**Kick-off: electronic walking toy puppy**

Our range for children of three and up has no moving pet, and retail buyers want one for the gift season. We need a hard-shelled, battery-driven walking puppy that hops along the floor, barks, flaps and lights its ears, and wags its tail.

**Targets**
- Volume: 200,000 a year.
- Factory cost: US$4.00 at most with cells, without packing.
- Gait: 2 to 3 hops a second on fresh cells. Each hop lifts the hind feet about 3 mm and carries the toy about 5 mm forward on a smooth floor.
- Supply: 4.5 V from AAA cells (10.5 x 44.5 mm each), included. An adult changes them; a child must not reach them without a tool.
- Size: within 180 mm long, 180 mm wide and 170 mm high, with ears and tail at any point of their travel. This is the carton's inside.
- Mass: under 320 g with cells.
- Handling: a 70 N pull on anything a child can grip, and a 50 N push from any side. Holding a leg still while it runs must do no harm.
- Drops from 0.9 m onto a hard floor.
- Standard: ASTM F963. Indoor use, dry.
- Colours: the first coat is white. Later coats will be coloured, but the face stays white.

**Who makes it**
We are a mid-sized toy maker with our own moulding, printing, decorating and hand assembly. Around us are the usual suppliers: toolmakers, die casters, press shops, turners, spring and wire makers, fastener makers, rubber moulders, board assemblers, plush sewers, woodworkers and carton printers. Small motors, speakers and connectors come from stock catalogues.

Please come back with a layout, the sums behind it and an honest list of what still needs testing.

---

## What a 3 mm hop asks for

To rise 3 mm, the rump must leave the floor at √(2 × 9.81 × 0.003) = 0.24 m/s. That number decides the drive. The other loads are a child's hand (70 N pull, 50 N push) and a leg held while the motor runs.

## Choosing the gait and the drive

| Choice | Taken | Alternative, and why it loses |
|---|---|---|
| Hop | Crank winds a spring, which kicks the hind legs | Legs cranked directly: the same stroke at 2.5 turns a second peaks near 0.08 m/s, a third of what is needed |
| Actuators | One motor for legs, ears and tail | A motor for each: two more motors, drivers and gear trains, against a US$4.00 limit |
| Reduction | Three spur stages, 48:1, about 0.9³ = 73% efficient | 48:1 worm at about 40%: the motor slows to about 1.9 hops a second |
| Body split | Left and right halves | Top and bottom halves: hip and shoulder bores would lie across the mould's pull and need slides |
| White face | Separate mask | Masking and painting every coloured head |

## Kicking, then catching up

The hip is 31 mm from the wheel axle. A crank of 4 mm throw, 18 mm from the hip, swings the legs 2 × asin(4/18) = 26°. Drawing them back lowers the hip 7.6 mm; the kick extends them again.

A torsion spring of 0.9 mm wire gives 42 mN m with the legs forward and 64 drawn back. It stores 53 mN m × 0.45 rad = 24 mJ. Lifting half of 285 g through 7.6 + 3 mm takes 15 mJ, which leaves some for friction.

The spring must outrun the motor. The hop crank is therefore loose on the shaft, and a 100° lug pushes its own 100° lug. Past dead centre it can run 160° ahead.

## Going forward only

Each hind foot has a 16 mm wheel with a 20-tooth ratchet and a pawl. As the legs draw back, the locked wheels push the dog forward; as they kick, the wheels roll. One tooth is π × 16/20 = 2.5 mm, so a 5 mm hop is two teeth. Coarser teeth would lose more travel at each landing. The front paws slide, and their shoulders have 5° of play to keep the soles flatter as the body pitches.

## Torque from cell to crank

| At the crank | mN m |
|---|---|
| Winding the spring, 53 × 4/22 as the pin passes the side away from the hip | 10 |
| Ears, 1 N × 4 mm | 4 |
| Working allowance | 22 |
| Clutch slips, 5 N × 4.3 mm × tan(45° + 14°) | about 36 |
| Motor stalled, 2.7 × 48 × 0.73 | 95 |

A size 130 motor idles near 9,400 rpm at 4.5 V, or 195 rpm at the crank. At 22 mN m it keeps 77% of that: 150 rpm, 2.5 hops a second. When a leg is held, the clutch slips long before the motor stalls.

The two compound gears run on 2 mm steel pins and the cranks' hubs in greased plastic bores. At these loads ball bearings would only add cost.

## Ears and tail from the same turn

A second crank on the shaft's right end lifts a rod 8 mm up the neck. Its cross bar works two ear levers of 15.5 mm arm, giving 32°. The levers' 8 x 8 mm stems reach through both ear shells and are cross-pinned. The slot in the head stops them at both ends of their travel; between the ends a forced ear loads the rod until the clutch slips, (36 + 10)/4 = 12 N at mid-stroke; the higher load near the ends has to be worked out.

Two springy fingers on the right hip lever rock the tail through 24°. If the tail is forced back, the fingers spread and a lug meets a rib of the body.

## Materials and processes

At 200,000 a year every plastic piece repays a mould. Shell walls are 1.5 to 2 mm, and most ribs and posts have 0.6 to 0.75° of draft.

| Pieces | Material | Process and what it asks |
|---|---|---|
| Body, head, mask, legs, tail, belly panel, door | White ABS, tougher in a drop than polystyrene | Moulded; tongue and groove between the halves of body, head and hind legs |
| Ear shells | ABS with little pigment, so the lamps show | Moulded; curved parting |
| Nose, mouth, collar, tag | Coloured ABS, which saves painting | Moulded |
| Eyes | Blue ABS | Moulded; the printed pupil isn't in the model yet |
| Gearbox halves | ABS, whose low shrinkage holds gear centres | Moulded; all bores along the pull |
| Motor pinion, second gear, clutch dog, spring collar, cranks, levers, ear rod, shoulder keys, pawls | Acetal | Moulded |
| First and output gears, wheels | PA6; each gear mesh pairs it with acetal | Moulded |
| Tyres | TPE | Moulded, stretched on 3% |
| Crankshaft, hip shaft | C10C steel, nickel plated | Cold headed; hexagons key the hip levers and the ears' crank |
| Battery contacts | DC01 steel, nickel plated | Stamped and folded |
| Springs | Spring steel | Coiled |
| Boards | FR4 | Etched and placed |

Bought: motor, 28 mm speaker, slide switch, connectors, cells, pins, cable ties, 29 tapping screws of 2.3 mm, and the door's captive M2.5 screw with clip and brass insert.

## Cells, board and leads

Three AAA cells lie side by side in the belly, low and behind, against the heavy head. Ribs beside each plus contact let only a cell's pip touch, so a reversed cell stays dead. The door hooks at the rear and is screwed in front.

One board carries the switch. Voice chip, drivers, fuse and ear lamps are not modelled yet, so bark, light and the motor's switching stay open until the circuit is drawn. Three keyed plugs, no two alike, serve cells, motor and head. Motor leads lie in moulded clips. Each ear's leads are tied in the head and have a slack loop before the hinge.

## Building and opening it

1. Press the pinion on the motor. Thread the hop crank, left gearbox half and clutch on the crankshaft; close the gearbox and press on the ears' crank.
2. Fit contacts, board, cells and door to the belly panel.
3. Build ears, face and head, then the legs.
4. Screw a front and a hind leg to each body half from inside. The left half takes the hip spring and shaft.
5. Lay gearbox, belly, tail and head in the left half, push in the plugs, add the tag, and close with four screws.

Those four screws open the body for repair. Ears, tail and mask are cemented.

## Verdict against the brief

| Target | Verdict |
|---|---|
| 200,000 a year | Moulded, headed, stamped and coiled pieces suit it; mould cycles and assembly hours are still to be summed |
| US$4.00 | Open: not costed, which must be done before release; one motor and moulded gears serve it |
| 2 to 3 hops a second | Met by calculation on fresh cells, 2.5 |
| 3 mm lift, 5 mm a hop | To be tested; the energy suffices on paper |
| 4.5 V, AAA, tool to open | Met |
| 180 x 180 x 170 mm | Met: about 160 x 170 x 150 with ears and tail at their extremes |
| Under 320 g | Met by estimate, 285 g |
| 70 N pull, 50 N push | Missed for a 70 N pull backward at the tail's tip, see below; the ear stem bends at 49 of 65 MPa, but its twist is open; tail lug and web reach 33 and 30 of ABS's 40 or so under the push, without their sharp corners, so they aren't proven; the whole to be tested |
| Held leg | Gears spared by calculation: the clutch slips at about 36 of 95 mN m; its wear and heat, up to 0.46 W, are to be tested |
| 0.9 m drops, ASTM F963 | To be tested |
| White face on coloured coats | Met by the separate mask |

Weak spots that stay open, with what the ear has still to prove and what the tail still needs:
- **Ear:** beside the lamp leads the stem has (8 − 2) × 8²/6 = 64 mm³ against bending. 70 N across the ear's middle, 23 mm out, gives 25 MPa; at 45 mm, near the tip, it is 49. A stem of 7 mm would reach about 65 there, acetal's yield. A rearward pull there twists the 8 mm stem: 70 × 45/(0.208 × 8³) = 30 MPa of shear in a full square, but more round its 2 mm core, which must be calculated and, if need be, filled. The head's slot stops the stem close to its pivots, and slot and pivots are still to be tested at that pull.
- **Tail:** a lug 2.8 mm deep at its end would see about 55 MPa from a 50 N push at the tail's very tip, beyond ABS. At 3.6 mm it is 55 × (2.8/3.6)² = 33, and 22 for a push 20 mm above the pivot. The rib it meets then takes 50 × 30/12 = 125 N. A web ties the rib's screw boss to the body's roof; about 2.4 x 6 mm of it bridges the gap, at 9 MPa on average and some 30 at the edge nearest the lug. A 70 N pull backward at the tip is harder on both: 33 × 70/50 = 46 MPa in the lug, beyond ABS, and some 42 at the web's edge. Lug and web must be stronger, with rounded corners, before release. The roof itself is still to be tested. Forward, the tail has no stop but the edge of its hole, which must be checked for a 70 N pull.
- **Pawl:** a child who leans on the rump and drags the toy backwards can overload it. Its 1.2 mm plate must be sized for that drag.
- **Stride:** it depends on the floor, since the front paws slide and a landing can roll the wheels back by up to a tooth. A stronger spring would hop higher, but would drag the paws back and bring the clutch nearer to slipping. If 5 mm isn't reached, tyres or soles need a different grip.
- **Pitch:** the body pitches about 9°, more than the shoulders' 5°, so the paws tip slightly; the play must grow if that costs stride.

design.py (build123d, millimetres) builds the pieces and their assembly, and ends with product, the parts list, where each made piece names the folder of its shop programs. Its other words: bodies: what moves as one, the first standing still; joins: how the copies of a body hold; joints: a tree, each at 0 in the pose drawn; holds_by: the pair that keeps a setting, or hand, or load; flexible: thin and springy; stops: copies that meet at the end of a range; loops: pins that close a linkage; couples: gears, screws, belts and cables; followers: pushed along until they touch; rolls: how it runs on the floor; springs: their two ends; cables: drawn only; order: each copy with the way it comes from, and how far; show: about six seconds of the product at work; set: formed after fitting; along: threaded on before the wire is fixed; in_place: wound, tied or threaded where it sits; yearly: how many are made in a year; spec: the ratings, loads, sizes and flows of such a product; drives: what moves each axis; balances: it walks, flies, swims or balances. Part 1 of 3:

FILE: design.py
import math
from bisect import bisect
from collections import namedtuple
from functools import cache
from itertools import accumulate

from build123d import *


# Hopping toy puppy. It faces -y; its own left is +x. One motor draws the hind legs back against a spring, flaps the ears and wags the tail.
# Past dead centre the spring throws the hop crank ahead of its drive: the legs kick, and the hind feet leave the floor by about 3 mm.
# Each hop moves the dog on by two teeth of its wheels, 5 mm.
# Body, legs, tail and drive are drawn from the side, as (y, z) with x as their height, and the head from the front.
# Every moulding is pulled along its own Z.


def sin(angle):
    return math.sin(math.radians(angle))


def cos(angle):
    return math.cos(math.radians(angle))


def polar(at, reach, angle):
    return at[0] + reach * cos(angle), at[1] + reach * sin(angle)


def both(at):
    return [at, (-at[0], at[1])]


# Mouldings: walls, joints and screws
WALL, THIN_WALL, DRAFT, LEAST_DRAFT = 2, 1.5, 0.75, 0.6
LIP, LIP_PLAY = 1, 0.1  # tongue and groove between half shells
SCREW, PILOT, PILOT_DEEPEST, SCREW_CLEAR = 2.3, 1.9, 11, 2.5
SCREW_HEAD, WASHER_HEAD, LONG_SCREW, SHORT_SCREW = 4.4, 6.5, 8, 6
BOSS, WELL, WELL_WALL, WELL_FLOOR = 4.8, 5, 1.2, 1.4
PEG, PEG_HOLE, SOCKET, SMALL_PEG = 3, 3.15, 5.6, 1.8
RIB, RIB_HIGH = 1.2, 6  # at the tip
CLIP = (3, 1, 1.5)  # the ribs between which leads are pushed: length, thickness, height

# Sculpted forms are blended lobes that stand on the parting plane.
# at: middle; size: half sizes; blend: onto the lobes before it; full: 2 round, 3 square-shouldered; turn: in the plane;
# taper: wider at its upper end; rise: height where it starts to round off; flare: draft; back: its depth in the other half.
# A negative height is a dent, that deep at the height of its rise; it grows toward there with the power full
Lobe = namedtuple("Lobe", "at size blend full turn taper rise flare back", defaults=(0, 2.3, 0, 0, 0, 0.02, None))
# pole: where the surface's meridians meet; spread: rough half sizes; net: meridians and rings; bend, twist: of the parting
Form = namedtuple("Form", "lobes pole spread net bend twist", defaults=((), 0))

# Head: across, up the neck, forward; zero in the middle of the collar
NECK, NECK_LEAN = (-17, 73), 16
HEAD = Form(
    (
        Lobe((0, 35.5), (37.5, 38, 31), full=2.6, back=34),  # skull
        Lobe((0, 56.5), (25.5, 16.5, 25.5), 20, 2.2, rise=5, back=27),  # forehead
        *(Lobe((22 * s, 24.5), (15, 9.8, 21), 12, 2, 36 * s, rise=16, flare=0.04, back=20) for s in (1, -1)),  # cheeks
        Lobe((0, 33), (13.5, 8.7, 13), 9, 2.6, taper=-0.15, rise=36.5, flare=0.14, back=12),  # muzzle
        *(Lobe((6.5 * s, 26), (10, 6.3, 15), 6, 2.1, 10 * s, rise=29, flare=0.16, back=12) for s in (1, -1)),  # upper lips
        Lobe((0, 16.5), (13.5, 12.5, 8), 5, 3, taper=0.25, rise=28, flare=0.08, back=12),  # lower jaw
        *(Lobe((11.5 * s, 20), (11, 7.5, -1.1), full=1, turn=30 * s, rise=32) for s in (1, -1)),  # dimples
    ),
    (0, 31), (1, 1, 1), (96, 42),
)
EYE, EYE_SIZE, EYE_LEAN, EYE_BULGE, EYE_FLANGE, EYE_FRONT = (17.8, 49.7), (7.4, 11), 6, 0.8, 1.5, 34
# The seam of the mask: over the bridge, round each eye, back over the cheek and down to the throat
BRIDGE, CHEEK_TOP, CHEEK_BACK, CHEEK_CORNER, THROAT = 42.7, 37, 13, 11, (24.5, 10)  # throat: radius about the neck, and height
BROW_LINE = [(6.4, 42.5), (5.5, 49), (7.5, 58), (12, 64), (18.5, 65.2), (25, 61.5), (29, 54.5), (30, 47), (28.3, CHEEK_TOP)]
SEAM_GAP, LEDGE, LEDGE_DEPTH = 0.2, 1.3, 1
LINE_WIDTH, LINE_DEPTH = 0.5, 0.25
NOSE_AT, NOSE_SEAT, NOSE_KEY = (0, 33.8), 45, (10, 1.2, 1)  # key
NOSE = Form((Lobe((0, 0), (7.3, 5.8, 5.5), taper=0.05, rise=1.5),), (0, 0), (7.3, 5.8, 7), (24, 10))
MOUTH_AT, MOUTH_FLOOR, MOUTH_FRONT, MOUTH_CURVE = (0, 15.8), 30.4, 34.4, 22
MOUTH_SIDE = [(11, 20.5), (7.6, 15.4), (4, 11.6), (0, 10.3)]
MOUTH_LIP = [(0, 20.4), (5.5, 19.4), (11, 20.5)]
MOUTH_BOSS, NOSE_BOSS = 5.2, 3.4
CROWN_SCREWS, CHEEK_SCREWS = [(at, 0) for at in both((14.5, 68.5))], [(at, 10) for at in both((25, 21))]  # place, and where the bosses meet
HEAD_SCREWS = CROWN_SCREWS + CHEEK_SCREWS
BROW_RIB, MASK_RIBS = ((0, 44), (0, 70)), [((-29, 26.5), (29, 26.5)), *(((x, 12), (x, 35)) for x in (-16, 16))]
REAR_RIBS = [*(((x, 27), (x, 52)) for x in (-21, 21)), ((-13, 66.5), (13, 66.5)), *(((x, 7), (x, 26)) for x in (-12, 12))]
SPIGOT_R, FLANGE_R, FLANGE = 19, 22.3, (-7.6, -5.7)
NAPE = [(SPIGOT_R, -1.85), (20.6, -1.65), (22.2, 3.6), (22.8, 14)]
FLANGE_FRONT, NECK_KEY = 12.5, 4  # the flange stops short of the chest screw; lugs key it
COLLAR_R, COLLAR_CORD, COLLAR_WALL = 23.3, 3.2, 2
NECK_BORE_R, SLEEVE_END, DECK = 20.8, -4.6, (-5.5, -3.5)
SPEAKER_AT, SPEAKER_SEAT, SPEAKER_D, SPEAKER_RIM, SPEAKER_CLAMP = (0, 39), -22.5, 28, 2, 16.6
SPEAKER_H, SPEAKER_RIM_H, SPEAKER_TRAY, SPEAKER_FLOOR, SPEAKER_CUP, SPEAKER_VENT = 5, 0.6, 2.6, 22, 13.5, 2.2
SPEAKER_PADS, SPEAKER_PAD_X = 8.9, 1.35
GRILLE_HOLE, GRILLE = 2.4, [(0, 1), (4.6, 6), (9.2, 12)]  # radius and count of each ring of holes

# Ears: along the ear, rearward, outward; zero on the pivot
EAR_PIVOT, EAR_DROOP, EAR_WALL = (26.4, 58.5), 46, 1.8
EAR = Form(
    (Lobe((4.5, -1), (11.5, 9.5, 5.1), full=2.4), Lobe((25.5, -2), (24, 11, 6), 10), Lobe((41.5, 0), (9, 12.5, 6.4), 12, 2.6)),
    (23, -1.5), (28, 16, 9), (48, 16), ((-11, 10.1), (5, 15), (21, 14.5), (37, 11.5), (57, 26)), 0.17,
)
STEM, STEM_THICK, STEM_END, STEM_CORNER = 8, 8, 16.5, 2.5  # a child's pull near the tip of the ear gives 49 MPa in the acetal stem
STEM_PIN, STEM_SLEEVE, WIRE_WAY, STEM_CORE = (1, 13.8), 1.7, (1.1, 2), (2, 4.5, 9.5, 5.5)  # core: width, from, to, depth
PIVOT, PIVOT_CORE, PIVOT_PLAY, PIVOT_LENGTH = 4.5, 2.2, 0.3, 3
EAR_ARM, EAR_ARM_DIP = 15.5, 22
TIE_POST, TIE_POST_D, TIE_Z, TIE_BAND, TIE_HEAD = (21, 43), 3.6, -2.5, (2.5, 1), (4.5, 3.5, 4)  # holds the lamp leads
EAR_LOOP = [(23.5, 39.5, -12.5), (25, 31.5, -13), (27, 27.5, -6), (28, 32, 1), (26.5, 40, 2.5), (23.5, 47.5, 0)]  # their slack, from the tie to the ear's stem
LAMP_BOARD, LAMP_BOARD_AT, LAMP_PEGS, LAMP_PEG = (27, 7, 0.8), (21, -1.5, 12.8), (-8, 11), 1.8

# Body
TORSO = Form(
    (
        Lobe((-8.5, 49.5), (32, 24, 30.5), full=2.45),  # chest
        Lobe((33, 37.5), (46, 25.5, 30), 20),  # rump
        Lobe((10, 58), (27.5, 13, 21), 20, 2.2, -19),  # back
        Lobe((-15, 67.5), (21, 7.5, 22), 10, 2.2, NECK_LEAN),  # neck
        Lobe((70, 37), (24, 19, -2.4), full=3, rise=18, back=-2.4),  # the rump narrows behind the thighs
    ),
    (14, 46), (55, 36, 32), (64, 20),
)
SHOULDER, SHOULDER_FLOOR, SHOULDER_PLAY = (-19, 45), 22.2, 5
SHOULDER_POCKET = [(SHOULDER, 13.5), ((-26, 22), 14.5)]
HIP, HIP_FLOOR = (28, 37), 26.5
HIP_POCKET = [(HIP, 19.5), ((17, 32), 15), ((48, 28), 18)]
BODY_SCREWS = [(-31, 60), (17, 67), (56.5, 54), (70.5, 32.5)]
BODY_PEG = (-33, 43)
BODY_RIBS = [((0, 64.6), (30, 64.6)), ((41, 63), (55, 54))]
TAG_AT, TAG_LEAN, TAG_D, TAG_EDGE, TAG_DOME = (-40.7, 54), 3, 17.5, 1.2, 3.8
TAG_BAND, TAG_BAND_D, TAG_DIMPLE, TAG_DIMPLE_D, TAG_SLIT = 1.8, 2, -1.8, 3.4, 0.8
TAG_STEM, TAG_FLANGE = (6, 5, 3.1), (9, 8, 1.4)
TAIL_AT, TAIL_WALL = (69, 46), 1.5
TAIL_HOLE, TAIL_HOLE_SIZE, TAIL_HOLE_WAY = (68.2, 48.2), (9.4, 7), 48
TAIL = Form(
    (Lobe((0, 0), (6.5, 6.5, 6)), Lobe((0, 12), (5.2, 12, 5), 4), Lobe((-1, 24), (3.6, 5.5, 3.6), 6, 2)),
    (0, 11), (9, 18, 7), (36, 12),
)
TAIL_PEGS, TAIL_REACH = [(0, 9), (-0.5, 20)], 22
TAIL_ARM, TAIL_ARM_X, TAIL_KNEES, TAIL_BEARING = (4.4, 4.4, 3.5), (-2.4, -15.55), (6, 11.5), (7.2, 10.5)
TAIL_PIVOT, TAIL_LUG, TAIL_STOP = 4, (12.5, 184, 3.6, 4.6), 2.4  # lug: reach, direction of its flank, depth at the tip, width

# Belly: half the outline of the panel and door, as (x, y)
BELLY_TOP, BELLY_GAP = 32.3, 0.15
BELLY = [(0, -36), (14, -36), (14, -13), (19, -3), (19, 58), (10, 61.4), (0, 62)]
CELL_D, CELL_L, CELL_PITCH, CELL_Z = 10.3, 44.3, 11.8, 25.1  # AAA, 10.5 x 44.5 at most
BAY_FRONT, BAY_HALF, BAY_FLOOR, BAY_WALL, DIVIDER = 6.6, 17.1, 30.4, 1.3, 1.2
PLATE, PLATE_HIGH, PLATE_WIDE, PLATE_BRIDGE = 0.5, 8.2, 4, 2
TANG, TANG_BEND, TANG_SINK, TANG_TAB, SOLDER_TAG = 2.4, 0.2, 0.6, 1.3, 3  # tangs are folded over into recesses
GUARD = (1.1, 6)  # ribs beside each contact, which only a cell's pip reaches past: how far they stand out, and length
CONTACT_SPRING = dict(wire=0.4, outer=4, active_coils=4, free_length=7.2, fitted_length=4.2)
BAY_REAR = BAY_FRONT + 2 * PLATE + CELL_L + CONTACT_SPRING["fitted_length"]
BAY_PEGS, BAY_PEG_END = [(9, 28), (48, 28)], 22.8
BAY_CLIPS = [(-15, y) for y in (14, 32, 50)]
DOOR_SCREW, DOOR_TAB, DOOR_SEAT, DOOR_RIBS = (0, 0.8), (6, -3.6), 21.6, (22, 42)  # tab: half width, front
CAPTIVE, CAPTIVE_HEAD, CAPTIVE_NECK = 2.5, (5, 2), (1.9, 3.5)  # M2.5 x 8 with a waisted shank
E_CLIP, INSERT = (4.5, 0.5), (3.5, 6)  # DIN 6799 1.9, and a brass M2.5 insert
BOARD, BOARD_AT = (27, 25, 1.2), (0, -13, 34.5)
BOARD_SCREWS, BOARD_POSTS, SWITCH_AT, SWITCH_WELL = both((10.6, -3.4)), both((6.1, -18.5)), (0, -10), (14, 8)
WIRE, WIRE_HOLE = 0.9, 0.8  # 28 AWG
# Keyed connectors, no two alike. ends, front, rear: of the socket, from its pins; high: the socket, and with its plug
Series = namedtuple("Series", "name pitch ends front rear high wall pin hole")
PH = Series("JST PH 2.0", 2, 1.95, 2.8, 1.7, (6, 8), 0.5, 0.5, 0.75)
PICOBLADE = Series("Molex PicoBlade 1.25", 1.25, 1.5, 1.15, 2.05, (4.2, 5.7), 0.4, 0.3, 0.5)
CONNECTORS, CONNECTOR_ROW = {"Motor": (PH, 2, -9.6), "Battery": (PH, 3, -1.6), "Head": (PICOBLADE, 6, 8.1)}, -9.3  # series, ways, x; y on the board
LAMP_PADS = [(-11.8, 1.3), (-11.8, -1.3)]
SWITCH, SWITCH_LEVER, SWITCH_TRAVEL, SWITCH_PINS, SWITCH_HOLE = (12.7, 6.9, 8), (4, 3, 4), 4, (-4.7, 0, 4.7), 1.6

# Front leg, from the sole up: z, front, rear, inner side, outer side
FRONT_LEG = [
    (-1, -53, -27, 22, 36), (1.5, -56.7, -26.1, 20.3, 36.9), (4, -59.5, -25.5, 19, 37.6), (7.5, -61, -25, 18, 38),
    (11, -57, -24.5, 18.2, 37.8), (14, -49.5, -24, 18.6, 37.4), (18, -44, -22.5, 18.7, 37.2), (25, -39, -19, 19, 37),
    (31, -35.5, -15.5, 21.9, 36.8), (36, -33, -12.5, 22.9, 36.6), (41, -31.2, -9, 20, 36.7), (45, -31, -7.3, 20, 36.8),
    (50, -29.7, -8.3, 20, 35.7), (54, -26.5, -11.5, 20, 32), (56, -23.3, -14.7, 20, 28), (56.7, -20.5, -17.5, 20, 24.5),
]
LEG_SEAM = [(30, 30), (43, 22.5)]  # (z, x) where the seam starts and ends its sweep to the shoulder
LEG_FULL, LEG_WALL, COVER_TOP, ANKLE, ANKLE_MEET, SHIN_PEG = 2.4, 2, 39.5, (-36.5, 14.7), 28, (-28, 26)
TOE_LINES, SOLE_FRONT, TOE_RISE = (24.5, 32.5), -40, 13  # the sole is flat up to its front, and rises from there
STUB, STUB_FLATS, STUB_END, STUB_PLAY = 16, 10.4, 18.4, 0.3  # its flats stop in the shell: a child's press on the paw gives 20 MPa
KEY_D, KEY_THICK, KEY_LUG = 19.5, 2, 2

# Hind leg and wheel
HIND_X, HIND_BACK = 30, [(10, -10.5), (14, -7.3), (17, -5), (20, -3.2), (60, -3.2)]  # parting; the cover's flat, as (z, x from the parting)
HIND_LEG = Form(
    (
        Lobe((25.5, 36), (19.5, 15.5, 10.5), full=2.4, turn=25),  # thigh
        Lobe((46, 22), (11.8, 14, 8.8), 14, 2.4, 10),  # hock
        Lobe((41.5, 10.5), (12.5, 8.3, 8.6), 12, 2.8),  # foot
    ),
    (41.5, 25.5), (24, 26, 14), (72, 17),
)
HIND_SCREWS, HIND_MEET = [(16, 32), (50, 25)], 0.6
WHEEL_D, TYRE, WHEEL_HALF, WHEEL_Y, TYRE_STRETCH = 16, (2, 5), 3.9, 39, 0.35  # tyre: thickness and width
WHEEL = (WHEEL_Y, WHEEL_D / 2)
RATCHET_TEETH, RATCHET_R, PAWL_AT, PAWL_THICK, PAWL_LIFT = 20, (4.1, 5), (49.5, 12.5), 1.2, 9
WHEEL_FLANGE, WHEEL_BORE, PAWL_ROOM, PAWL_STOP = 0.6, 2.2, ((44, 12.8), 7.4), ((44.6, 16.8), 2.2)
PAWL = [(4.2, 88.5), (6.6, 88.5), (8.3, 55), (12.4, 30), (10.4, 16), (5.3, 71)]  # corners, as radius and direction from the wheel
PIN, PIN_RUN, PIN_SEAT, SHORT_PIN, GEAR_PIN = 2, 2.1, 2.02, 12, 16

# Drive: 9:36, 10:40 and 12:36 give 48:1. Teeth and bores are greased; gear bores and centres are held to 0.05
MODULE, SHIFT, BACKLASH, FACE = 0.5, 0.4, 0.05, 3
TEETH = [(9, 36), (10, 40), (12, 36)]
CENTRES = [MODULE * (small + big) / 2 for small, big in TEETH]
THROW, CRANK_TO_HIP, CRANK_WAY = 4, 18, 158
CRANK_TURN, HOP_TURN, DRIVE_LUG = 30, 50, 100  # the ears' crank, and the hop crank with the hind legs forward; degrees of each driving lug
CRANK = polar(HIP, CRANK_TO_HIP, CRANK_WAY)
MESH_WAYS = (-30, -5, 36)  # from each wheel to the pinion that drives it
GEAR_2 = polar(CRANK, CENTRES[2], MESH_WAYS[2])
GEAR_1 = polar(GEAR_2, CENTRES[1], MESH_WAYS[1])
MOTOR = polar(GEAR_1, CENTRES[0], MESH_WAYS[0])
CRANK_PIN, HOP_PIN = (polar(CRANK, THROW, turn) for turn in (CRANK_TURN, HOP_TURN))
MOTOR_X, PINION_X, GEAR_1_X, GEAR_2_X, DOG_X, OUTPUT_X = -5, -11.2, -10.6, -7.2, -3.6, -0.6
PINION_FACES, PINION_BORE, PINION_HUB = (4.2, 3.8, 7.8), 1.9, (3.6, 0.9)  # hub: diameter, and the floor that stops on the shaft's end
MOTOR_D, MOTOR_FLATS, MOTOR_BODY, MOTOR_CAP, MOTOR_TABS = 20.1, 15.1, 25, 5, 3  # size 130
MOTOR_SHAFT, MOTOR_SHAFT_L, MOTOR_BOSS, MOTOR_BOSS_H, MOTOR_TAB_AT = 2, 9, 6.1, 1.6, 6.6
DOG_D, DOG_TEETH, DOG_TOOTH_R, DOG_TOOTH, CLUTCH_HUB, COLLAR_HUB = 11.6, 6, 4.3, (1.2, 0.5, 0.7), 5, 2.5  # tooth: root, tip radius, height
CLUTCH_SPRING = dict(wire=0.5, outer=6.6, active_coils=3, free_length=10.6, fitted_length=5.2)  # 5 N: it slips at 35 to 38 mN m
SHAFT, SHAFT_HEAD, SHAFT_HEX, HEX_PRESS, SHAFT_LEAD = 3, (4, 0.9), 2.5, 2.42, 0.3
SHAFT_STEPS, JOURNAL, RUN_PLAY, COLLAR_D = (-16.3, 9.5, 17.4), 6, 0.2, 9  # steps: end of the hexagon, its shoulder, the head
HIP_HEX, HIP_CORNERS, HIP_SHAFT_L, HIP_SOCKET = 5, 5.8, 52, 5.1  # each socket narrows by its draft, and grips the shaft's end
CASE_INSIDE, CASE_OUTSIDE, CASE_WALL, CASE_SPLIT, POCKET_END = 11.6, 13.4, 1.95, -1, 16
CASE = [(CRANK, 9.9), (MOTOR, 10.25), (GEAR_1, 9.9), (GEAR_2, 10.9)]
CASE_LUGS, CASE_WELL, CASE_PEGS = [(3, 56), (55, 35)], (20.8, 36.3), [(18, 56), (33, 55)]
CASE_CLIPS, CLIP_WAY = [(12.5, 53), (25, 51)], -8  # for the motor's leads
CRANK_HUB, CRANK_FACES, CRANK_PIN_END, SLOT, HOP_PEG = 8.2, (13.7, 17.3), 24, 3.2, 3.5
LEVER_FACES, LEVER_HUB, LEVER_FLATS, LEVER_FLANGE, LEVER_WIDE, HIP_BEARING = (18.8, 20.8), 10, 7.4, 12.4, 10, 13.5
FINGER, FINGER_GAP, FINGER_END = 1.5, 1, 23.5  # 1.2 N on the tail's pin spreads them until the tail meets its stop
HIP_SPRING = dict(wire=0.9, radius=8, pitch=0.95, turns=2, free=50)  # whole turns; 42 mN m with the legs forward, 64 drawn back
SPRING_X, SPRING_PEG, SPRING_ARM, SPRING_ANCHOR = 23.9, 2.4, 25.6, (15, 205)  # the pegs' reach from the hip, and the fixed one's direction
ROD_FACES, ROD_FORK, ROD_GUIDES, ROD_POST = (-8.7, -6.5), (-23.3, -21.3), (20, 58), 4.7
ROD_LEG, ROD_WIDE, YOKE = (-19.8, -14), 10.2, (5.6, 3.8)  # yoke: half its height at the root and at the end

# What the linkage gives
LEVER_WAY, TAIL_WAY = (math.degrees(math.atan2(z - HIP[1], y - HIP[0])) for y, z in (HOP_PIN, TAIL_AT))
HIP_SWING, HIP_POSE = math.degrees(math.asin(THROW / CRANK_TO_HIP)), LEVER_WAY - CRANK_WAY
TAIL_SWING, TAIL_POSE = (math.degrees(math.asin(math.dist(HIP, TAIL_AT) / TAIL_REACH * sin(hip))) - hip for hip in (HIP_SWING, HIP_POSE))
HIP_RANGE, TAIL_RANGE = (-HIP_SWING - HIP_POSE, HIP_SWING - HIP_POSE), (TAIL_POSE - TAIL_SWING, TAIL_POSE + TAIL_SWING)
TAIL_PIN = polar(TAIL_AT, -TAIL_REACH, TAIL_WAY - TAIL_POSE)
OVERRUN = 360 - 2 * DRIVE_LUG  # how far the hop crank can run ahead
HEAD_PLANE = Plane((0, *NECK), (1, 0, 0), (0, -cos(NECK_LEAN), -sin(NECK_LEAN)))
CRANK_IN_HEAD, PIN_IN_HEAD = (HEAD_PLANE.to_local_coords(Vector(0, *at)) for at in (CRANK, CRANK_PIN))
ROD_LOW = PIN_IN_HEAD.Y - CRANK_IN_HEAD.Y  # how far the rod stands from the middle of its stroke
ROD_RANGE = (-THROW - ROD_LOW, THROW - ROD_LOW)
EAR_HALF_SWING = math.degrees(math.asin(THROW / EAR_ARM / cos(EAR_ARM_DIP)))
EAR_DIP = math.degrees(math.asin(sin(EAR_ARM_DIP) * cos(EAR_HALF_SWING) - ROD_LOW / EAR_ARM))
EAR_PIN = polar(EAR_PIVOT, EAR_ARM, 180 + EAR_DIP)
EAR_RANGE = (EAR_ARM_DIP - EAR_HALF_SWING - EAR_DIP, EAR_ARM_DIP + EAR_HALF_SWING - EAR_DIP)
HEAD_FROM_SIDE = Plane.YZ.location.inverse() * HEAD_PLANE.location
FAR = 60  # past any piece


# Plain features


def post(at, d, z0, z1, draft=DRAFT):
    """A round post, d across at z0, that widens by its draft toward z1."""
    base, high = Plane((*at, z0), (1, 0, 0), (0, 0, z1 - z0)), abs(z1 - z0)
    if not draft:
        return Solid.make_cylinder(d / 2, high, base)
    return Solid.make_cone(d / 2, d / 2 + high * sin(draft) / cos(draft), high, base)


def bore(at, d, mouth, end, lead=0.3, draft=0):
    """A cored hole with a lead-in at its mouth; a seat is parallel, a socket narrows by its draft."""
    way = math.copysign(1, end - mouth)
    return post(at, d, mouth, end, -draft) + post(at, d - 0.2, mouth + way * (lead + 0.1), mouth - way * 0.1, 45)


def socket(at, d, mouth, end):
    return bore(at, d, mouth, end, draft=LEAST_DRAFT)


def pilot(at, mouth, end):
    """The hole in which a tapping screw cuts its thread."""
    return socket(at, PILOT, mouth, min(max(end, mouth - PILOT_DEEPEST), mouth + PILOT_DEEPEST))


def peg(at, d, root, tip, lead=0.3, draft=0):
    """A pin with a chamfered tip."""
    neck = tip - math.copysign(lead, tip - root)
    return post(at, d, root, neck, -draft) + post(at, d - 2 * abs(neck - root) * sin(draft) / cos(draft), neck, tip, -45)


def slab(face, z0, z1, draft=DRAFT):
    """A flat outline raised from z0 to z1, narrowing by its draft."""
    face, up = face if face.normal_at().Z > 0 else -face, Vector(0, 0, abs(z1 - z0))
    solid = Solid.extrude_taper(face, up, draft) if draft else Solid.extrude(face, up)
    return Pos(0, 0, z0) * (solid if z1 > z0 else solid.mirror(Plane.XY))


def block(xs, ys, zs):
    return Solid.make_box(*(abs(b - a) for a, b in (xs, ys, zs)), Plane((min(xs), min(ys), min(zs))))


def polygon(points):
    return Face(Wire.make_polygon(points))


def oblong(xs, ys):
    return polygon([(xs[0], ys[0]), (xs[1], ys[0]), (xs[1], ys[1]), (xs[0], ys[1])])


def bar(a, b, wide):
    way = math.degrees(math.atan2(b[1] - a[1], b[0] - a[0])) + 90
    return polygon([polar(a, wide / 2, way), polar(a, -wide / 2, way), polar(b, -wide / 2, way), polar(b, wide / 2, way)])


def hull(circles, grow=0):
    """The outline round circles (middle, radius) that are listed anticlockwise."""
    pairs = list(zip(circles, circles[1:] + circles[:1]))
    ways = [math.degrees(math.atan2(b[1] - a[1], b[0] - a[0]) - math.acos((r - s) / math.dist(a, b))) for (a, r), (b, s) in pairs]
    edges = []
    for ((a, r), (b, s)), come, go in zip(pairs, ways[-1:] + ways, ways):
        edges.append(Edge.make_three_point_arc(*(polar(a, r + grow, t) for t in (come, come + (go - come) % 360 / 2, go))))
        edges.append(Edge.make_line(polar(a, r + grow, go), polar(b, s + grow, go)))
    return Face(Wire(edges))


def flats(at, d, across, way=0):
    """A circle with two flats, which face along way."""
    t = math.degrees(math.acos(across / d))
    arcs = [[polar(at, d / 2, way + k + a) for a in (t, 90, 180 - t)] for k in (0, 180)]
    return Face(Wire([*(Edge.make_three_point_arc(*a) for a in arcs), *(Edge.make_line(a[2], b[0]) for a, b in (arcs, arcs[::-1]))]))


def sector(radii, start, end):
    arcs = [[polar((0, 0), r, way) for way in (start, (start + end) / 2, end)] for r in radii[::-1]]
    return Face(Wire([*(Edge.make_three_point_arc(*a) for a in arcs), *(Edge.make_line(arcs[0][k], arcs[1][k]) for k in (0, 2))]))


def hexagon(across, corner=0):
    return polygon([polar((0, 0), across / 2 / cos(30), corner + 60 * k) for k in range(6)])


def hex_bore(across, corner, mouth, end, draft=0):
    """A hexagonal hole with a lead-in at its mouth."""
    way = math.copysign(1, end - mouth)
    return slab(hexagon(across, corner), mouth, end, draft) + post((0, 0), across - 0.2, mouth + way * 0.4, mouth - way * 0.1, 45)


def wire_clip(at, way, gap, root):
    long, thick, high = CLIP
    middles = [polar(at, (gap + thick) / 2, way + turn) for turn in (90, -90)]
    return [slab(bar(polar(p, -long / 2, way), polar(p, long / 2, way), thick), root - 0.1, root + high, 0) for p in middles]


def turned(profile):
    """A body of revolution about Y, the neck's axis, from (radius, height) corners."""
    corners = [(0, profile[0][1]), *profile, (0, profile[-1][1])]
    return Solid.revolve(polygon([(0, high, -r) for r, high in corners]), 360, Axis.Y)


def fore_aft(corners):
    """A section across the dog, given as (z, x), that runs from nose to tail; in the side view's frame."""
    return Solid.extrude(polygon([(-2 * FAR, *at) for at in corners]), (4 * FAR, 0, 0))


def vee(spots):
    """The cutter of a fine V groove through (point, normal) pairs on a surface."""
    sections, last = [], len(spots) - 1
    for k, (p, normal) in enumerate(spots):
        across = normal.cross(spots[min(k + 1, last)][0] - spots[max(k - 1, 0)][0]).normalized() * LINE_WIDTH
        sections.append(Wire.make_polygon([p - normal * LINE_DEPTH, p + normal * LINE_DEPTH + across, p + normal * LINE_DEPTH - across]))
    return Solid.make_loft(sections)


def screw_well(at, meet, side):
    """The tube that a screw goes down, the room in it, and the hole in its floor."""
    seat = meet + side * WELL_FLOOR
    return post(at, WELL + 2 * WELL_WALL, meet, side * FAR, LEAST_DRAFT), [post(at, WELL, seat, side * FAR, LEAST_DRAFT), post(at, SCREW_CLEAR, meet - side, seat + side, 0)]


# Sculpted forms


def outside(form, p):
    """Roughly how far the point p lies outside the form."""
    out = None
    for (a, b), (ra, rb, rc), blend, full, turn, taper, rise, flare, back in form.lobes:
        s, c, high = sin(turn), cos(turn), abs(p[2])
        q = ((p[1] - b) * c - (p[0] - a) * s) / rb
        plan = math.hypot(((p[0] - a) * c + (p[1] - b) * s) / ra / (1 + taper * math.tanh(q)), q)
        if rc < 0:
            out -= (rc if p[2] > 0 else back or 0) * max(1 - plan * plan, 0) ** 2 * (high / rise) ** full
            continue
        if back and p[2] < 0:
            gap = (math.hypot(plan, high / back) - 1) * min(ra, rb) + 0.02 * high - flare * rise
        else:
            gap = ((plan**full + (max(high - rise, 0) / rc) ** full) ** (1 / full) - 1) * min(ra, rb) + flare * (high - rise)
        out = gap if out is None else min(out, gap) - max(1 - abs(out - gap) / blend, 0) ** 3 * blend / 6
    return out


def slope(form, p):
    here = outside(form, p)
    return [(outside(form, [v + 0.001 * (i == k) * math.copysign(1, v) for i, v in enumerate(p)]) - here) / math.copysign(0.001, p[k]) for k in range(3)]


def reach(form, start, way, depth=0):
    """Where a line from a point inside the form comes to lie so deep under its surface."""
    near, far = 0, 75 / math.hypot(*way)
    for _ in range(18):
        p = [s + w * (near + far) / 2 for s, w in zip(start, way)]
        inside = outside(form, p) + (depth and depth * math.hypot(*slope(form, p))) < 0
        near, far = ((near + far) / 2, far) if inside else (near, (near + far) / 2)
    return p


def height(form, at, side=1, depth=0):
    return reach(form, (*at, 0), (0, 0, side), depth)[2] + parting(form, *at)


def rib(form, side, start, end):
    """A rib that stands on the inside of a half shell and follows its wall."""
    start, end, sections = Vector(start), Vector(end), []
    across = (end - start).normalized().cross(Vector(0, 0, 1))
    for at in (start + (end - start) * k / 6 for k in range(7)):
        tip = max(abs(height(form, (at.X, at.Y), side, WALL)) - RIB_HIGH, WALL)
        corners = [(s * (RIB / 2 + (z - tip) * sin(LEAST_DRAFT)), z) for s, z in ((-1, tip), (1, tip), (1, FAR), (-1, FAR))]
        sections.append(Wire.make_polygon([at + across * half + Vector(0, 0, side * z) for half, z in corners]))
    return Solid.make_loft(sections)


def parting(form, a, b):
    """The height of the parting, which is level except in the ears."""
    return form.twist * b + sum(high * math.prod((a - k) / (at - k) for k, _ in form.bend if k != at) for at, high in form.bend)


def evenly(curve, start, end, count, fine):
    """The values from start to end that part a curve into so many equal lengths."""
    step = (end - start) / fine
    points = [curve(start + step * k) for k in range(fine + 1)]
    run = [0, *accumulate(map(math.dist, points, points[1:]))]
    spans = [(min(bisect(run, s := run[-1] * k / count), fine) - 1, s) for k in range(count + 1)]
    return [start + step * (k + (s - run[k]) / (run[k + 1] - run[k])) for k, s in spans]


@cache
def net(form, side):
    """Rings of points with their normals, from the rim to the pole, evenly spaced round the rim and along each meridian."""
    (count, rings), (ra, rb, rc) = form.net, form.spread
    spot = lambda t, up: reach(form, (*form.pole, 0), (ra * cos(t) * cos(up), rb * sin(t) * cos(up), side * (rc * sin(up) + 1e-9)))
    ways = evenly(lambda t: spot(t, 0), -90, 270, count, 360)[:-1]
    meridians = [[spot(t, up) for up in evenly(lambda up: spot(t, up), 0, 88, rings - 1, rings)] for t in ways]
    return [[(Vector(p), Vector(slope(form, p)).normalized()) for p in ring] for ring in zip(*meridians)]


def rings(form, side, depth):
    """The form's rings, so deep under its surface."""
    return [[p - n * depth for p, n in ring] for ring in net(form, side)]


def level(ring, z):
    return [Vector(p.X, p.Y, z) for p in ring]


def flattened(ring):
    middle = sum(ring, Vector()) / len(ring)
    normal = sum(((a - middle).cross(b - middle) for a, b in zip(ring, ring[1:] + ring[:1])), Vector()).normalized()
    return [p - normal * (p - middle).dot(normal) for p in ring]


def lofted(*groups, seam=0):
    """A solid through closed rings of points: smooth within each group, straight from one group to the next, flat at both ends."""
    groups = [[ring[seam:] + ring[:seam] for ring in group] for group in groups]
    groups[0][0], groups[-1][-1] = flattened(groups[0][0]), flattened(groups[-1][-1])
    wires = [[Wire(Edge.make_spline(ring, periodic=True, parameters=list(range(len(ring) + 1)))) for ring in group] for group in groups]
    faces = [Face(wires[0][0]), Face(wires[-1][-1])] + [Shell.make_loft(group).face() for group in wires if len(group) > 1]
    for a, b, (one, two) in zip(groups, groups[1:], zip(wires, wires[1:])):
        if max(abs(p.Z - a[-1][0].Z) for p in a[-1] + b[0]) < 1e-6:
            inner, outer = sorted((one[-1], two[0]), key=lambda wire: wire.length)
            faces.append(Face(outer, [inner]))
        else:
            faces.append(Shell.make_loft([one[-1], two[0]], ruled=True).face())
    return Solid(Shell(faces)).fix()


def bent(form, group):
    return [[p + Vector(0, 0, parting(form, p.X, p.Y)) for p in ring] for ring in group]


@cache
def skin(form, side, depth=0):
    """One half of a form as a solid, which runs on straight past the parting."""
    rim, above, *rest = rings(form, side, depth)
    below = [a + (a - b).normalized() * 1.6 for a, b in zip(rim, above)]
    surface = bent(form, [below, rim, above, *rest])
    return lofted([level(below, -side * FAR / 2)], surface)


def hollow(form, side, wall=WALL, lip=None):
    """The room in a half shell with all that lies past its rim, which is plain or has a "tongue" or a "groove"."""
    edge = lambda depth, z: level(rings(form, side, depth)[0], side * z)
    inner = rings(form, side, wall)
    if lip == "tongue":
        steps = [edge(LIP + LIP_PLAY / 2, 0), edge(LIP + LIP_PLAY, -LIP), edge(wall + 0.03, -LIP)]
        inner[0] = edge(wall, 0)
    elif lip == "groove":
        top = LIP + LIP_PLAY
        steps = [edge(LIP - LIP_PLAY / 2, 0), edge(LIP, top)]
        inner[:2] = [[a + (b - a) * ((side * top - a.Z) / (b.Z - a.Z)) for a, b in zip(*inner[:2])]]
    else:
        steps, inner[0] = [], edge(wall, 0.03)
    if form.bend:
        brim, *surface = bent(form, [edge(-0.8, 0.03), *inner])
    else:
        brim, surface = level([p + (p - Vector(form.pole)) * 0.5 for p in edge(0, 0)], 0 if lip else inner[0][0].Z), inner
    return lofted([level(brim, -side * FAR)], [brim], *([step] for step in steps), surface, seam=5)


def mirrored(piece, plane=Plane.XY):
    with BuildPart() as other:
        add(piece)
        mirror(about=plane, mode=Mode.REPLACE)
    return other.part


# Head


def neck_outside():
    low, high = FLANGE
    return turned([(SPIGOT_R - WALL - 0.5, low), (FLANGE_R, low + 0.4), (FLANGE_R, high - 0.25), (SPIGOT_R, high), *NAPE])


def neck_inside(depth=WALL):
    return turned([(SPIGOT_R - depth, FLANGE[0] - 3), *((r - depth, high + depth) for r, high in NAPE)])


def head_notches():
    """Slots for the ear stems, whose flanks stop the ears, and notches for the lugs that key the neck."""
    low, high = (90 - EAR_DROOP + end for end in EAR_RANGE)
    lower, upper = (polar(EAR_PIVOT, STEM / 2 + 0.1, way) for way in (low - 90, high + 90))
    outline = polygon([lower, polar(lower, STEM_END, low), polar(upper, STEM_END, high), upper])
    slot = slab(outline, 0, STEM_THICK / 2 + 0.3, LEAST_DRAFT) + slab(outline, 0, -STEM_THICK / 2 - 0.3, LEAST_DRAFT)
    key = block((SPIGOT_R + 0.3, FLANGE_R + 1), (FLANGE[0] - 1, FLANGE[1] + 0.1), (-NECK_KEY / 2 - 0.1, NECK_KEY / 2 + 0.1))
    return [slot, key, slot.mirror(Plane.YZ), key.mirror(Plane.YZ)]


def ear_seats(side):
    face, seats = side * (STEM_THICK / 2 + 0.2), both(EAR_PIVOT)
    holes = [socket(at, PIVOT + PIVOT_PLAY, face, side * FAR / 2) & skin(HEAD, side, WALL + 0.3) for at in seats]
    return [post(at, PIVOT + 2 * WALL, face, side * FAR) for at in seats], holes


def eye_ring(grow=0, part=1):
    ra, rb = ((r + grow) * part for r in EYE_SIZE)
    return [polar(polar(EYE, ra * cos(t), -EYE_LEAN), rb * sin(t), 90 - EYE_LEAN) for t in range(0, 360, 18)]


def eye_window(grow=0.05):
    return lofted(*([[Vector(*at, z) for at in eye_ring(grow + (EYE_FRONT - z) * sin(LEAST_DRAFT))]] for z in (15, EYE_FRONT)))


def brow_outline(inset):
    """The mask's seam over the bridge and round both eyes, seen from the front."""
    ways = [(Vector(b) - Vector(a)).normalized() for a, b in zip(BROW_LINE[:1] + BROW_LINE, BROW_LINE[1:] + BROW_LINE[-1:])]
    brow = [Vector(at) + Vector(way.Y, -way.X) * inset for at, way in zip(BROW_LINE, ways)]
    brow[0] -= Vector(0, inset)
    left, right = brow, [Vector(-at.X, at.Y) for at in brow[::-1]]
    corners = [left[-1], Vector(left[-1].X, THROAT[1]), Vector(right[0].X, THROAT[1]), right[0]]
    bridge = Edge.make_three_point_arc(right[-1], (0, BRIDGE - inset), left[0])
    return Wire([Edge.make_spline(left), *map(Edge.make_line, corners, corners[1:]), Edge.make_spline(right), bridge])


def mask_region(inset=0):
    """All that lies within the mask's seam, and so much further in; it widens forward by the draft."""
    top, back, corner = CHEEK_TOP - inset, CHEEK_BACK + inset, CHEEK_CORNER - inset
    with BuildPart() as region:
        with BuildSketch(Plane.YZ) as cheeks:
            Polygon((-FAR, back), (top - corner * sin(3), back), (top + (2 * FAR - back - corner) * sin(3), 2 * FAR), (-FAR, 2 * FAR), align=None)
            fillet(cheeks.vertices().group_by(Axis.Y)[0].sort_by(Axis.X)[-1], corner)
        extrude(amount=FAR, both=True)
        add(Solid.make_loft([Pos(0, 0, z) * brow_outline(inset + (EYE_FRONT - z) * sin(DRAFT)) for z in (back + 1, 2 * FAR - 1)], ruled=True))
        add(turned([(THROAT[0] + inset, -FAR), (THROAT[0] + inset, THROAT[1] + inset)]), mode=Mode.SUBTRACT)
    return region.part


def mouth_outline(grow=0):
    jaw = Edge.make_spline(MOUTH_SIDE + [(-a, b) for a, b in MOUTH_SIDE[-2::-1]])
    lips = [Edge.make_three_point_arc(*((a * s, b) for a, b in MOUTH_LIP)) for s in (1, -1)]
    outline = Pos(-Vector(MOUTH_AT)) * Face(Wire([jaw, *lips]))
    return Pos(MOUTH_AT) * outline.scale(1 + grow / 5, about=(0, 0, 0))


MOUTH_CUP = MOUTH_FLOOR - MOUTH_BOSS - WELL_FLOOR


def mouth_taper(*levels):
    """A solid through the mouth's outline at each (height, growth)."""
    return Solid.make_loft([Pos(0, 0, z) * mouth_outline(grow).outer_wire() for z, grow in levels])


def mouth_pocket():
    return mouth_taper((MOUTH_FLOOR, 0.08), (NOSE_SEAT, 0.35)) + post(MOUTH_AT, BOSS + 0.15, MOUTH_FLOOR - MOUTH_BOSS, MOUTH_FLOOR + 1)


def nose_pocket(grow=0.08):
    return Pos(NOSE_AT) * lofted(*([level(rings(NOSE, 1, -grow)[0], z)] for z in (NOSE_SEAT, FAR)))


def nose_keyway(grow=0.08):
    long, wide, deep = NOSE_KEY
    return Pos(NOSE_AT) * block((-long / 2 - grow, long / 2 + grow), (-wide / 2 - grow, wide / 2 + grow), (NOSE_SEAT - deep - grow, FAR))


@cache
def make_face_shell():
    """Forehead, temples and neck, round the opening for the mask."""
    seats, seat_holes = ear_seats(1)
    with BuildPart() as room:
        add(hollow(HEAD, 1, lip="groove"))
        add(neck_inside())
        add([post(at, BOSS, meet, FAR, LEAST_DRAFT) for at, meet in CROWN_SCREWS] + seats + [rib(HEAD, 1, *BROW_RIB)], mode=Mode.SUBTRACT)
    with BuildPart() as face:
        add(skin(HEAD, 1))
        add(neck_outside())
        add(room.part, mode=Mode.SUBTRACT)
        add(mask_region(LEDGE), mode=Mode.SUBTRACT)
        add(mask_region() - skin(HEAD, 1, LEDGE_DEPTH), mode=Mode.SUBTRACT)
        add([*head_notches(), block((-FAR, FAR), (-FAR, SLEEVE_END), (FLANGE_FRONT, FAR))], mode=Mode.SUBTRACT)
        add([pilot(at, meet, height(HEAD, at, 1, WALL)) for at, meet in CROWN_SCREWS] + seat_holes, mode=Mode.SUBTRACT)
    return face.part


@cache
def make_face_mask():
    """Eye surrounds, cheeks, muzzle and jaw. It is cemented on the face shell's ledge, and the cheek screws draw it in."""
    with BuildPart() as room:
        add(hollow(HEAD, 1))
        add([post(at, BOSS, meet, FAR, LEAST_DRAFT) for at, meet in CHEEK_SCREWS], mode=Mode.SUBTRACT)
        add(block((-FAR, FAR), (0, FAR), (NOSE_SEAT - WALL, FAR)), mode=Mode.SUBTRACT)  # floor under the nose
        add([rib(HEAD, 1, *ends) for ends in MASK_RIBS], mode=Mode.SUBTRACT)
        add(mouth_taper((MOUTH_FLOOR - THIN_WALL, 1.8), (FAR, 2.6)), mode=Mode.SUBTRACT)
        add([post(MOUTH_AT, WELL + 2 * WELL_WALL, MOUTH_CUP, MOUTH_FLOOR), post(NOSE_AT, BOSS + 0.4, NOSE_SEAT - NOSE_BOSS, NOSE_SEAT)], mode=Mode.SUBTRACT)
    with BuildPart() as mask:
        add(skin(HEAD, 1))
        add(room.part, mode=Mode.SUBTRACT)
        add(mask_region(SEAM_GAP), mode=Mode.INTERSECT)
        add(skin(HEAD, 1, LEDGE_DEPTH - 0.03) - mask_region(LEDGE + SEAM_GAP), mode=Mode.SUBTRACT)
        add([post(at, BOSS, meet, CHEEK_BACK + 2 * LEDGE, LEAST_DRAFT) for at, meet in CHEEK_SCREWS])
        add([eye_window(), eye_window().mirror(Plane.YZ), mouth_pocket(), nose_pocket()], mode=Mode.SUBTRACT)
        holes = [pilot(at, meet, height(HEAD, at, 1, WALL)) for at, meet in CHEEK_SCREWS]
        holes += [post(MOUTH_AT, SCREW_CLEAR, MOUTH_CUP - 1, MOUTH_FLOOR, 0), post(NOSE_AT, SCREW_CLEAR, NOSE_SEAT - NOSE_BOSS - 1, FAR, 0)]
        add(holes + [nose_keyway()], mode=Mode.SUBTRACT)
    return mask.part


SPEAKER_SCREWS = both((SPEAKER_CLAMP, SPEAKER_AT[1]))
SPEAKER_TOP = SPEAKER_SEAT + SPEAKER_RIM_H + 0.5
SPEAKER_BOSS = SPEAKER_TOP - 0.2  # lower than the rim, so that the screws press on that
GUIDE_TOP = ROD_FACES[1] + 0.25


@cache
def make_rear_head():
    seats, seat_holes = ear_seats(-1)
    wells = [screw_well(at, meet, -1) for at, meet in HEAD_SCREWS]
    guides = [(0, high) for high in ROD_GUIDES]
    with BuildPart() as ring:  # the speaker's seat
        add(post(SPEAKER_AT, SPEAKER_D + 2.6, SPEAKER_BOSS - 0.1, -FAR))
        add([post(at, BOSS, SPEAKER_BOSS, -FAR) for at in SPEAKER_SCREWS] + [slab(bar(*guides, BOSS), SPEAKER_BOSS - 0.3, -FAR, -1)])
        add(post(SPEAKER_AT, SPEAKER_D + 0.2, SPEAKER_SEAT, 0), mode=Mode.SUBTRACT)
        add(post(SPEAKER_AT, SPEAKER_D - 1.6, 0, -FAR, -DRAFT), mode=Mode.SUBTRACT)
    with BuildPart() as room:
        add(hollow(HEAD, -1, lip="tongue"))
        add(neck_inside())
        add([tube for tube, _ in wells] + seats + [ring.part], mode=Mode.SUBTRACT)
        add([rib(HEAD, -1, *ends) for ends in REAR_RIBS] + [post(at, TIE_POST_D, 0, -FAR) for at in both(TIE_POST)], mode=Mode.SUBTRACT)
        add([post(at, ROD_POST + 1.4, ROD_FACES[0] - 0.1, -FAR, 1) + post(at, ROD_POST - 0.05, GUIDE_TOP, ROD_FACES[0] - 1, 1) for at in guides], mode=Mode.SUBTRACT)
    with BuildPart() as rear:
        add(skin(HEAD, -1))
        add(neck_outside())
        add(room.part, mode=Mode.SUBTRACT)
        add([cut for _, cuts in wells for cut in cuts] + head_notches(), mode=Mode.SUBTRACT)
        holes = [pilot(at, GUIDE_TOP, -FAR) for at in guides] + seat_holes
        holes += [pilot(at, SPEAKER_BOSS, SPEAKER_TOP - SHORT_SCREW - 0.6) for at in SPEAKER_SCREWS]
        holes += [post(polar(SPEAKER_AT, r, 360 * k / count), GRILLE_HOLE, SPEAKER_SEAT, -FAR, 0) for r, count in GRILLE for k in range(count)]
        add(holes, mode=Mode.SUBTRACT)
    return rear.part


def eye_surface(depth, grow=0, part=1, bulge=0):
    return [Vector(*at, height(HEAD, at, 1, depth) + bulge * (1 - part * part)) for at in eye_ring(grow, part)]


@cache
def make_eye_left():
    """A domed insert; its flange is cemented to the inside of the mask."""
    parts, back = (0.03, 0.25, 0.5, 0.75, 1), WALL + 1.2
    lens = [eye_surface(-0.1, 0, part, EYE_BULGE) for part in parts]
    flange = [eye_surface(WALL + 0.06), eye_surface(WALL + 0.06, EYE_FLANGE), eye_surface(back, EYE_FLANGE), eye_surface(back, -THIN_WALL)]
    dish = [eye_surface(THIN_WALL, -THIN_WALL - 0.1, part, EYE_BULGE / 2) for part in parts[::-1]]
    with BuildPart() as eye:
        add(lofted(lens, *([ring] for ring in flange), dish))
    return eye.part


def make_eye_right():
    return mirrored(make_eye_left(), Plane.YZ)


def make_nose():
    long, wide, deep = NOSE_KEY
    with BuildPart() as room:
        add(hollow(NOSE, 1, THIN_WALL))
        add(post((0, 0), BOSS, 0, FAR), mode=Mode.SUBTRACT)
        add(block((-FAR, FAR), (-wide / 2, wide / 2), (0.5, FAR)), mode=Mode.SUBTRACT)  # rib
        add(block((-long / 2, long / 2), (-wide / 2, wide / 2), (-deep, 1)), mode=Mode.SUBTRACT)  # its key
    with BuildPart() as nose:
        add(skin(NOSE, 1))
        add(room.part, mode=Mode.SUBTRACT)
        add([post((0, 0), SCREW_CLEAR, 0, -FAR, 0), pilot((0, 0), 0, LONG_SCREW - NOSE_BOSS + 0.6)], mode=Mode.SUBTRACT)
    return nose.part


def make_mouth():
    with BuildPart() as mouth:
        loft([Pos(0, 0, MOUTH_FLOOR) * mouth_outline(), Pos(0, 0, MOUTH_FRONT + 1) * mouth_outline(-0.08)])
        with Locations((0, 0, MOUTH_FRONT - MOUTH_CURVE)):
            Cylinder(MOUTH_CURVE, FAR, rotation=(90, 0, 0), mode=Mode.INTERSECT)
        add(post(MOUTH_AT, BOSS, MOUTH_FLOOR - MOUTH_BOSS, MOUTH_FLOOR + 1))
        add(pilot(MOUTH_AT, MOUTH_FLOOR - MOUTH_BOSS, MOUTH_FLOOR + 2), mode=Mode.SUBTRACT)
    return mouth.part

def make_collar_half():
    """Half a hollow cord; its sleeve is trapped between the neck and the body shells, whose lug keys it."""
    middle, inner, top = (COLLAR_R, 0), COLLAR_CORD - COLLAR_WALL, 100
    bore_r, sleeve_r = SPIGOT_R + 0.15, NECK_BORE_R - 0.15
    with BuildPart() as collar:
        with BuildSketch():
            with BuildLine():
                CenterArc(middle, COLLAR_CORD, -90, 90 + top)
                CenterArc(middle, inner, -90, 90 + top)
                Line(polar(middle, COLLAR_CORD, top), polar(middle, inner, top))
                Polyline(
                    (COLLAR_R, -COLLAR_CORD), (sleeve_r, -COLLAR_CORD - 0.2), (sleeve_r, SLEEVE_END + 0.15), (bore_r, SLEEVE_END),
                    (bore_r, NAPE[0][1] - 0.1), (sleeve_r, NAPE[1][1] - 0.1), (COLLAR_R, -inner),
                )
            make_face()
        revolve(axis=Axis((0, 0, 0), (0, -1, 0)), revolution_arc=180)
        add(block((-NECK_KEY / 2 - 0.1, NECK_KEY / 2 + 0.1), (SLEEVE_END - 1, DECK[1]), (0, FAR)), mode=Mode.SUBTRACT)
    return collar.part


# Ears


def stem_outline(grow=0):
    """Seen from the front: round about the pivot, and with one corner taken off under the ear's skin."""
    half, end = STEM / 2 + grow, STEM_END + grow
    corners = [(half, 0), (half, end), (STEM_CORNER - half, end), (-half, end - STEM_CORNER), (-half, 0)]
    return Face(Wire([*map(Edge.make_line, corners, corners[1:]), Edge.make_three_point_arc((-half, 0), (0, -half), (half, 0))]))


def stem_sleeve(side):
    """The walls round the stem in one ear shell, which end just short of its seam."""
    along, across = STEM / 2 + STEM_SLEEVE, STEM_THICK / 2 + STEM_SLEEVE
    rise = (parting(EAR, along, 0) - parting(EAR, -along, 0)) / 2 / along
    seam = Plane((0, 0, parting(EAR, 0, 0) + side * 0.4 - 0.1), z_dir=(-rise, -EAR.twist, 1))
    walls = slab(oblong((-along - 0.5, along), (-across, across + 1.6)), STEM_END - side * STEM, STEM_END + side * STEM_END, -LEAST_DRAFT)
    return walls & (seam * post((0, 0), FAR, 0, side * FAR, 0))


def stem_socket(side):
    """The room for the stem, the cradle of its cross pin, and the way for the lamp's wires."""
    half, (deep, wide) = STEM_THICK / 2 + 0.04, WIRE_WAY
    cradle = hull([(STEM_PIN, PIN_SEAT / 2), (polar(STEM_PIN, -side * STEM, 90), PIN_SEAT / 2)])
    cuts = [Plane.XZ * slab(face, -far, far, 0) for face, far in ((stem_outline(0.04), half), (cradle, SHORT_PIN / 2 + 0.2))]
    return cuts + [block((STEM / 2 - deep, STEM / 2 + 2 * STEM_SLEEVE), (half - wide - 0.1, half), (STEM_PIN[1] - 0.5, STEM_END))]


LAMP_POSTS = [(LAMP_BOARD_AT[0] + along, LAMP_BOARD_AT[1]) for along in LAMP_PEGS]
LAMP_TOP = LAMP_BOARD_AT[2] + LAMP_BOARD[2]


@cache
def make_ear_outer_left():
    with BuildPart() as room:
        add(hollow(EAR, 1, EAR_WALL))
        add([post(at, LAMP_PEG + 2, LAMP_TOP + 0.03, FAR) for at in LAMP_POSTS] + [stem_sleeve(1)], mode=Mode.SUBTRACT)
    with BuildPart() as ear:
        add(skin(EAR, 1))
        add(room.part, mode=Mode.SUBTRACT)
        add([bore(at, LAMP_PEG + 0.05, LAMP_TOP + 0.03, LAMP_TOP + 2.4) for at in LAMP_POSTS] + stem_socket(1), mode=Mode.SUBTRACT)
    return ear.part


@cache
def make_ear_inner_left():
    with BuildPart() as room:
        add(hollow(EAR, -1, EAR_WALL))
        add([post(at, LAMP_PEG + 1.8, LAMP_BOARD_AT[2], -FAR / 3) + peg(at, LAMP_PEG, 0, LAMP_TOP + 2.2) for at in LAMP_POSTS], mode=Mode.SUBTRACT)
        add(stem_sleeve(-1), mode=Mode.SUBTRACT)
    with BuildPart() as ear:
        add(skin(EAR, -1))
        add(room.part, mode=Mode.SUBTRACT)
        add(stem_socket(-1), mode=Mode.SUBTRACT)
    return ear.part


def make_ear_outer_right():
    return mirrored(make_ear_outer_left(), Plane.XZ)


def make_ear_inner_right():
    return mirrored(make_ear_inner_left(), Plane.XZ)


def make_ear_board():
    with BuildPart() as board:  # three lamps
        with BuildSketch():
            RectangleRounded(*LAMP_BOARD[:2], 1)
            with Locations([(along, 0) for along in LAMP_PEGS]):
                Circle(LAMP_PEG / 2 + 0.1, mode=Mode.SUBTRACT)
            with Locations(LAMP_PADS):
                Circle(WIRE_HOLE / 2, mode=Mode.SUBTRACT)
        extrude(amount=LAMP_BOARD[2])
    return board.part


EAR_ARM_END = polar((0, 0), EAR_ARM, 180 + EAR_DIP + EAR_DROOP)


def make_ear_lever_left():
    """The ear's stem, with pivots and an arm. It reaches through both ear shells and is pinned there; the lamp's wires lie in a rebate."""
    half, (deep, wide), (core, start, end, depth) = STEM_THICK / 2, WIRE_WAY, STEM_CORE
    with BuildPart() as lever:
        add([slab(stem_outline(), 0, s * half, LEAST_DRAFT) for s in (1, -1)])
        add(slab(hull([((0, 0), STEM / 2 - 0.2), (EAR_ARM_END, 2.2)]), 0, -half, LEAST_DRAFT))
        add([peg((0, 0), PIVOT, 0, s * (half + PIVOT_LENGTH)) for s in (1, -1)])
        add([peg(EAR_ARM_END, PEG, 0, ROD_FACES[0] - 0.8), post(EAR_ARM_END, PEG + 1.2, -half, ROD_FACES[1] + 0.4, -DRAFT)])
        add(block((STEM / 2 - deep, STEM), (-STEM, STEM_END + 1), (-half - 1, wide - half)), mode=Mode.SUBTRACT)
        holes = [slab(hull([((0, start), core / 2), ((0, end), core / 2)]), -half, depth - half), bore(STEM_PIN, PIN_SEAT, half, -half, 0.2)]
        add(holes + [post((0, 0), PIVOT_CORE, s, s * FAR, LEAST_DRAFT) for s in (1, -1)], mode=Mode.SUBTRACT)
    return lever.part


def make_ear_lever_right():
    return mirrored(make_ear_lever_left(), Plane.YZ)


FORK_AT = PIN_IN_HEAD.Y


def yoke_slot(x0, x1):
    ends = [((FORK_AT, CRANK_IN_HEAD.Z + s * (THROW + 0.2)), SLOT / 2) for s in (1, -1)]
    return Plane.YZ * slab(hull(ends), x0, x1, 0)


def make_ear_rod():
    """The right crank's pin runs in the closed slot of its yoke; the slots in its cross bar take the ear levers' pins."""
    half, (fork, tip) = ROD_WIDE / 2, YOKE
    (out, inside), top = ROD_LEG, ROD_GUIDES[1] - ROD_RANGE[0] + 0.3
    knee, waist, bar_end = FORK_AT + 12, FORK_AT + 27, EAR_PIVOT[0] - EAR_ARM * cos(EAR_ARM_DIP + EAR_HALF_SWING)
    with BuildPart() as rod:
        with BuildSketch(Plane.XY.offset(ROD_FACES[0])):
            Polygon(
                (ROD_FORK[0], FORK_AT - fork), (out + 2, FORK_AT - fork), (inside, FORK_AT + 2), (inside, knee - 1), (half, waist - 1.5), (half, top),
                (-half, top), (-half, waist + 1), (out, knee + 2), (out, FORK_AT + fork + 2), (ROD_FORK[0], FORK_AT + fork), align=None,
            )
            with Locations((0, EAR_PIN[1])):
                SlotCenterToCenter(2 * bar_end, SLOT + 4)
            with Locations((0, top)):
                Circle(half)
            with Locations(both(((bar_end + EAR_PIVOT[0] - EAR_ARM) / 2, EAR_PIN[1]))):
                SlotCenterToCenter(bar_end - EAR_PIVOT[0] + EAR_ARM + 0.4, SLOT, mode=Mode.SUBTRACT)
            with Locations([(0, high + ROD_LOW) for high in ROD_GUIDES]):
                SlotCenterToCenter(2 * THROW + 0.6, ROD_POST + 0.25, rotation=90, mode=Mode.SUBTRACT)
        extrude(amount=ROD_FACES[1] - ROD_FACES[0])
        end = CRANK_IN_HEAD.Z - THROW - 0.2
        root, far = oblong(ROD_FORK, (FORK_AT - fork, FORK_AT + fork)), oblong((ROD_FORK[0] + 0.2, ROD_FORK[1] - 0.2), (FORK_AT - tip, FORK_AT + tip))
        loft([Pos(0, 0, ROD_FACES[0]) * root, Pos(0, 0, end - tip) * far], ruled=True)
        fillet(rod.edges().group_by(Axis.Z)[0].filter_by(Axis.X), tip - 0.4)
        add(yoke_slot(ROD_FORK[0] - 1, ROD_FORK[1] + 1), mode=Mode.SUBTRACT)
    return rod.part


# Body


def above_deck(high, side):
    """All that lies above a level of the neck, on one side of the seam; the level falls outward by the draft."""
    corners = [(0, high), (side * FAR, high - FAR * sin(LEAST_DRAFT)), (side * FAR, FAR), (0, FAR)]
    return HEAD_FROM_SIDE * Solid.extrude(polygon([(*at, -FAR) for at in corners]), (0, 0, 2 * FAR))


def neck_key(side):
    """The lug that keeps head and collar from turning."""
    return slab(bar(*(polar(NECK, high, 90 + NECK_LEAN) for high in (FLANGE[0], 0)), NECK_KEY), side * (SPIGOT_R + 0.6), side * FAR, -DRAFT)


def neck_bore(grow=0):
    return HEAD_FROM_SIDE * turned([(NECK_BORE_R + grow, DECK[0] - 1), (NECK_BORE_R + grow, DECK[1] + 1)])


def leg_pockets(side, grow=0):
    pockets = ((SHOULDER_POCKET, SHOULDER_FLOOR), (HIP_POCKET, HIP_FLOOR))
    return [slab(hull(circles, grow), side * (floor - grow), side * (floor + 12), -2) for circles, floor in pockets]


def belly_opening(grow=0):
    """The opening that the belly panel and the door fill."""
    half = [(x and x + grow, y + grow) for x, y in BELLY]
    plan = slab(polygon(half + [(-x, y) for x, y in half[-2:0:-1]]), 0, FAR, 0)
    top = BELLY_TOP + grow
    return plan & (Plane.YZ * fore_aft([(0, -FAR), (top - 0.7, -FAR), (top, 0), (top - 0.7, FAR), (0, FAR)]))


def tail_hole(grow=0):
    place = Plane((*TAIL_HOLE, 0), (sin(TAIL_HOLE_WAY), -cos(TAIL_HOLE_WAY), 0), (cos(TAIL_HOLE_WAY), sin(TAIL_HOLE_WAY), 0))
    oval = Face(Wire(Edge.make_ellipse(*(r + grow for r in TAIL_HOLE_SIZE))))
    return place.offset(-1) * Solid.extrude(oval, (0, 0, FAR / 3))


TAG_PLANE = Plane((0, *TAG_AT), (1, 0, 0), (0, -cos(TAG_LEAN), sin(TAG_LEAN)))


def tag_stem(wide, high, z0, z1):
    """A bar that is slightly thinner at its sides than at the body's seam."""
    edge = high / 2 - wide / 2 * sin(1)
    return slab(polygon([(0, high / 2), (-wide / 2, edge), (-wide / 2, -edge), (0, -high / 2), (wide / 2, -edge), (wide / 2, edge)]), z0, z1, 0)
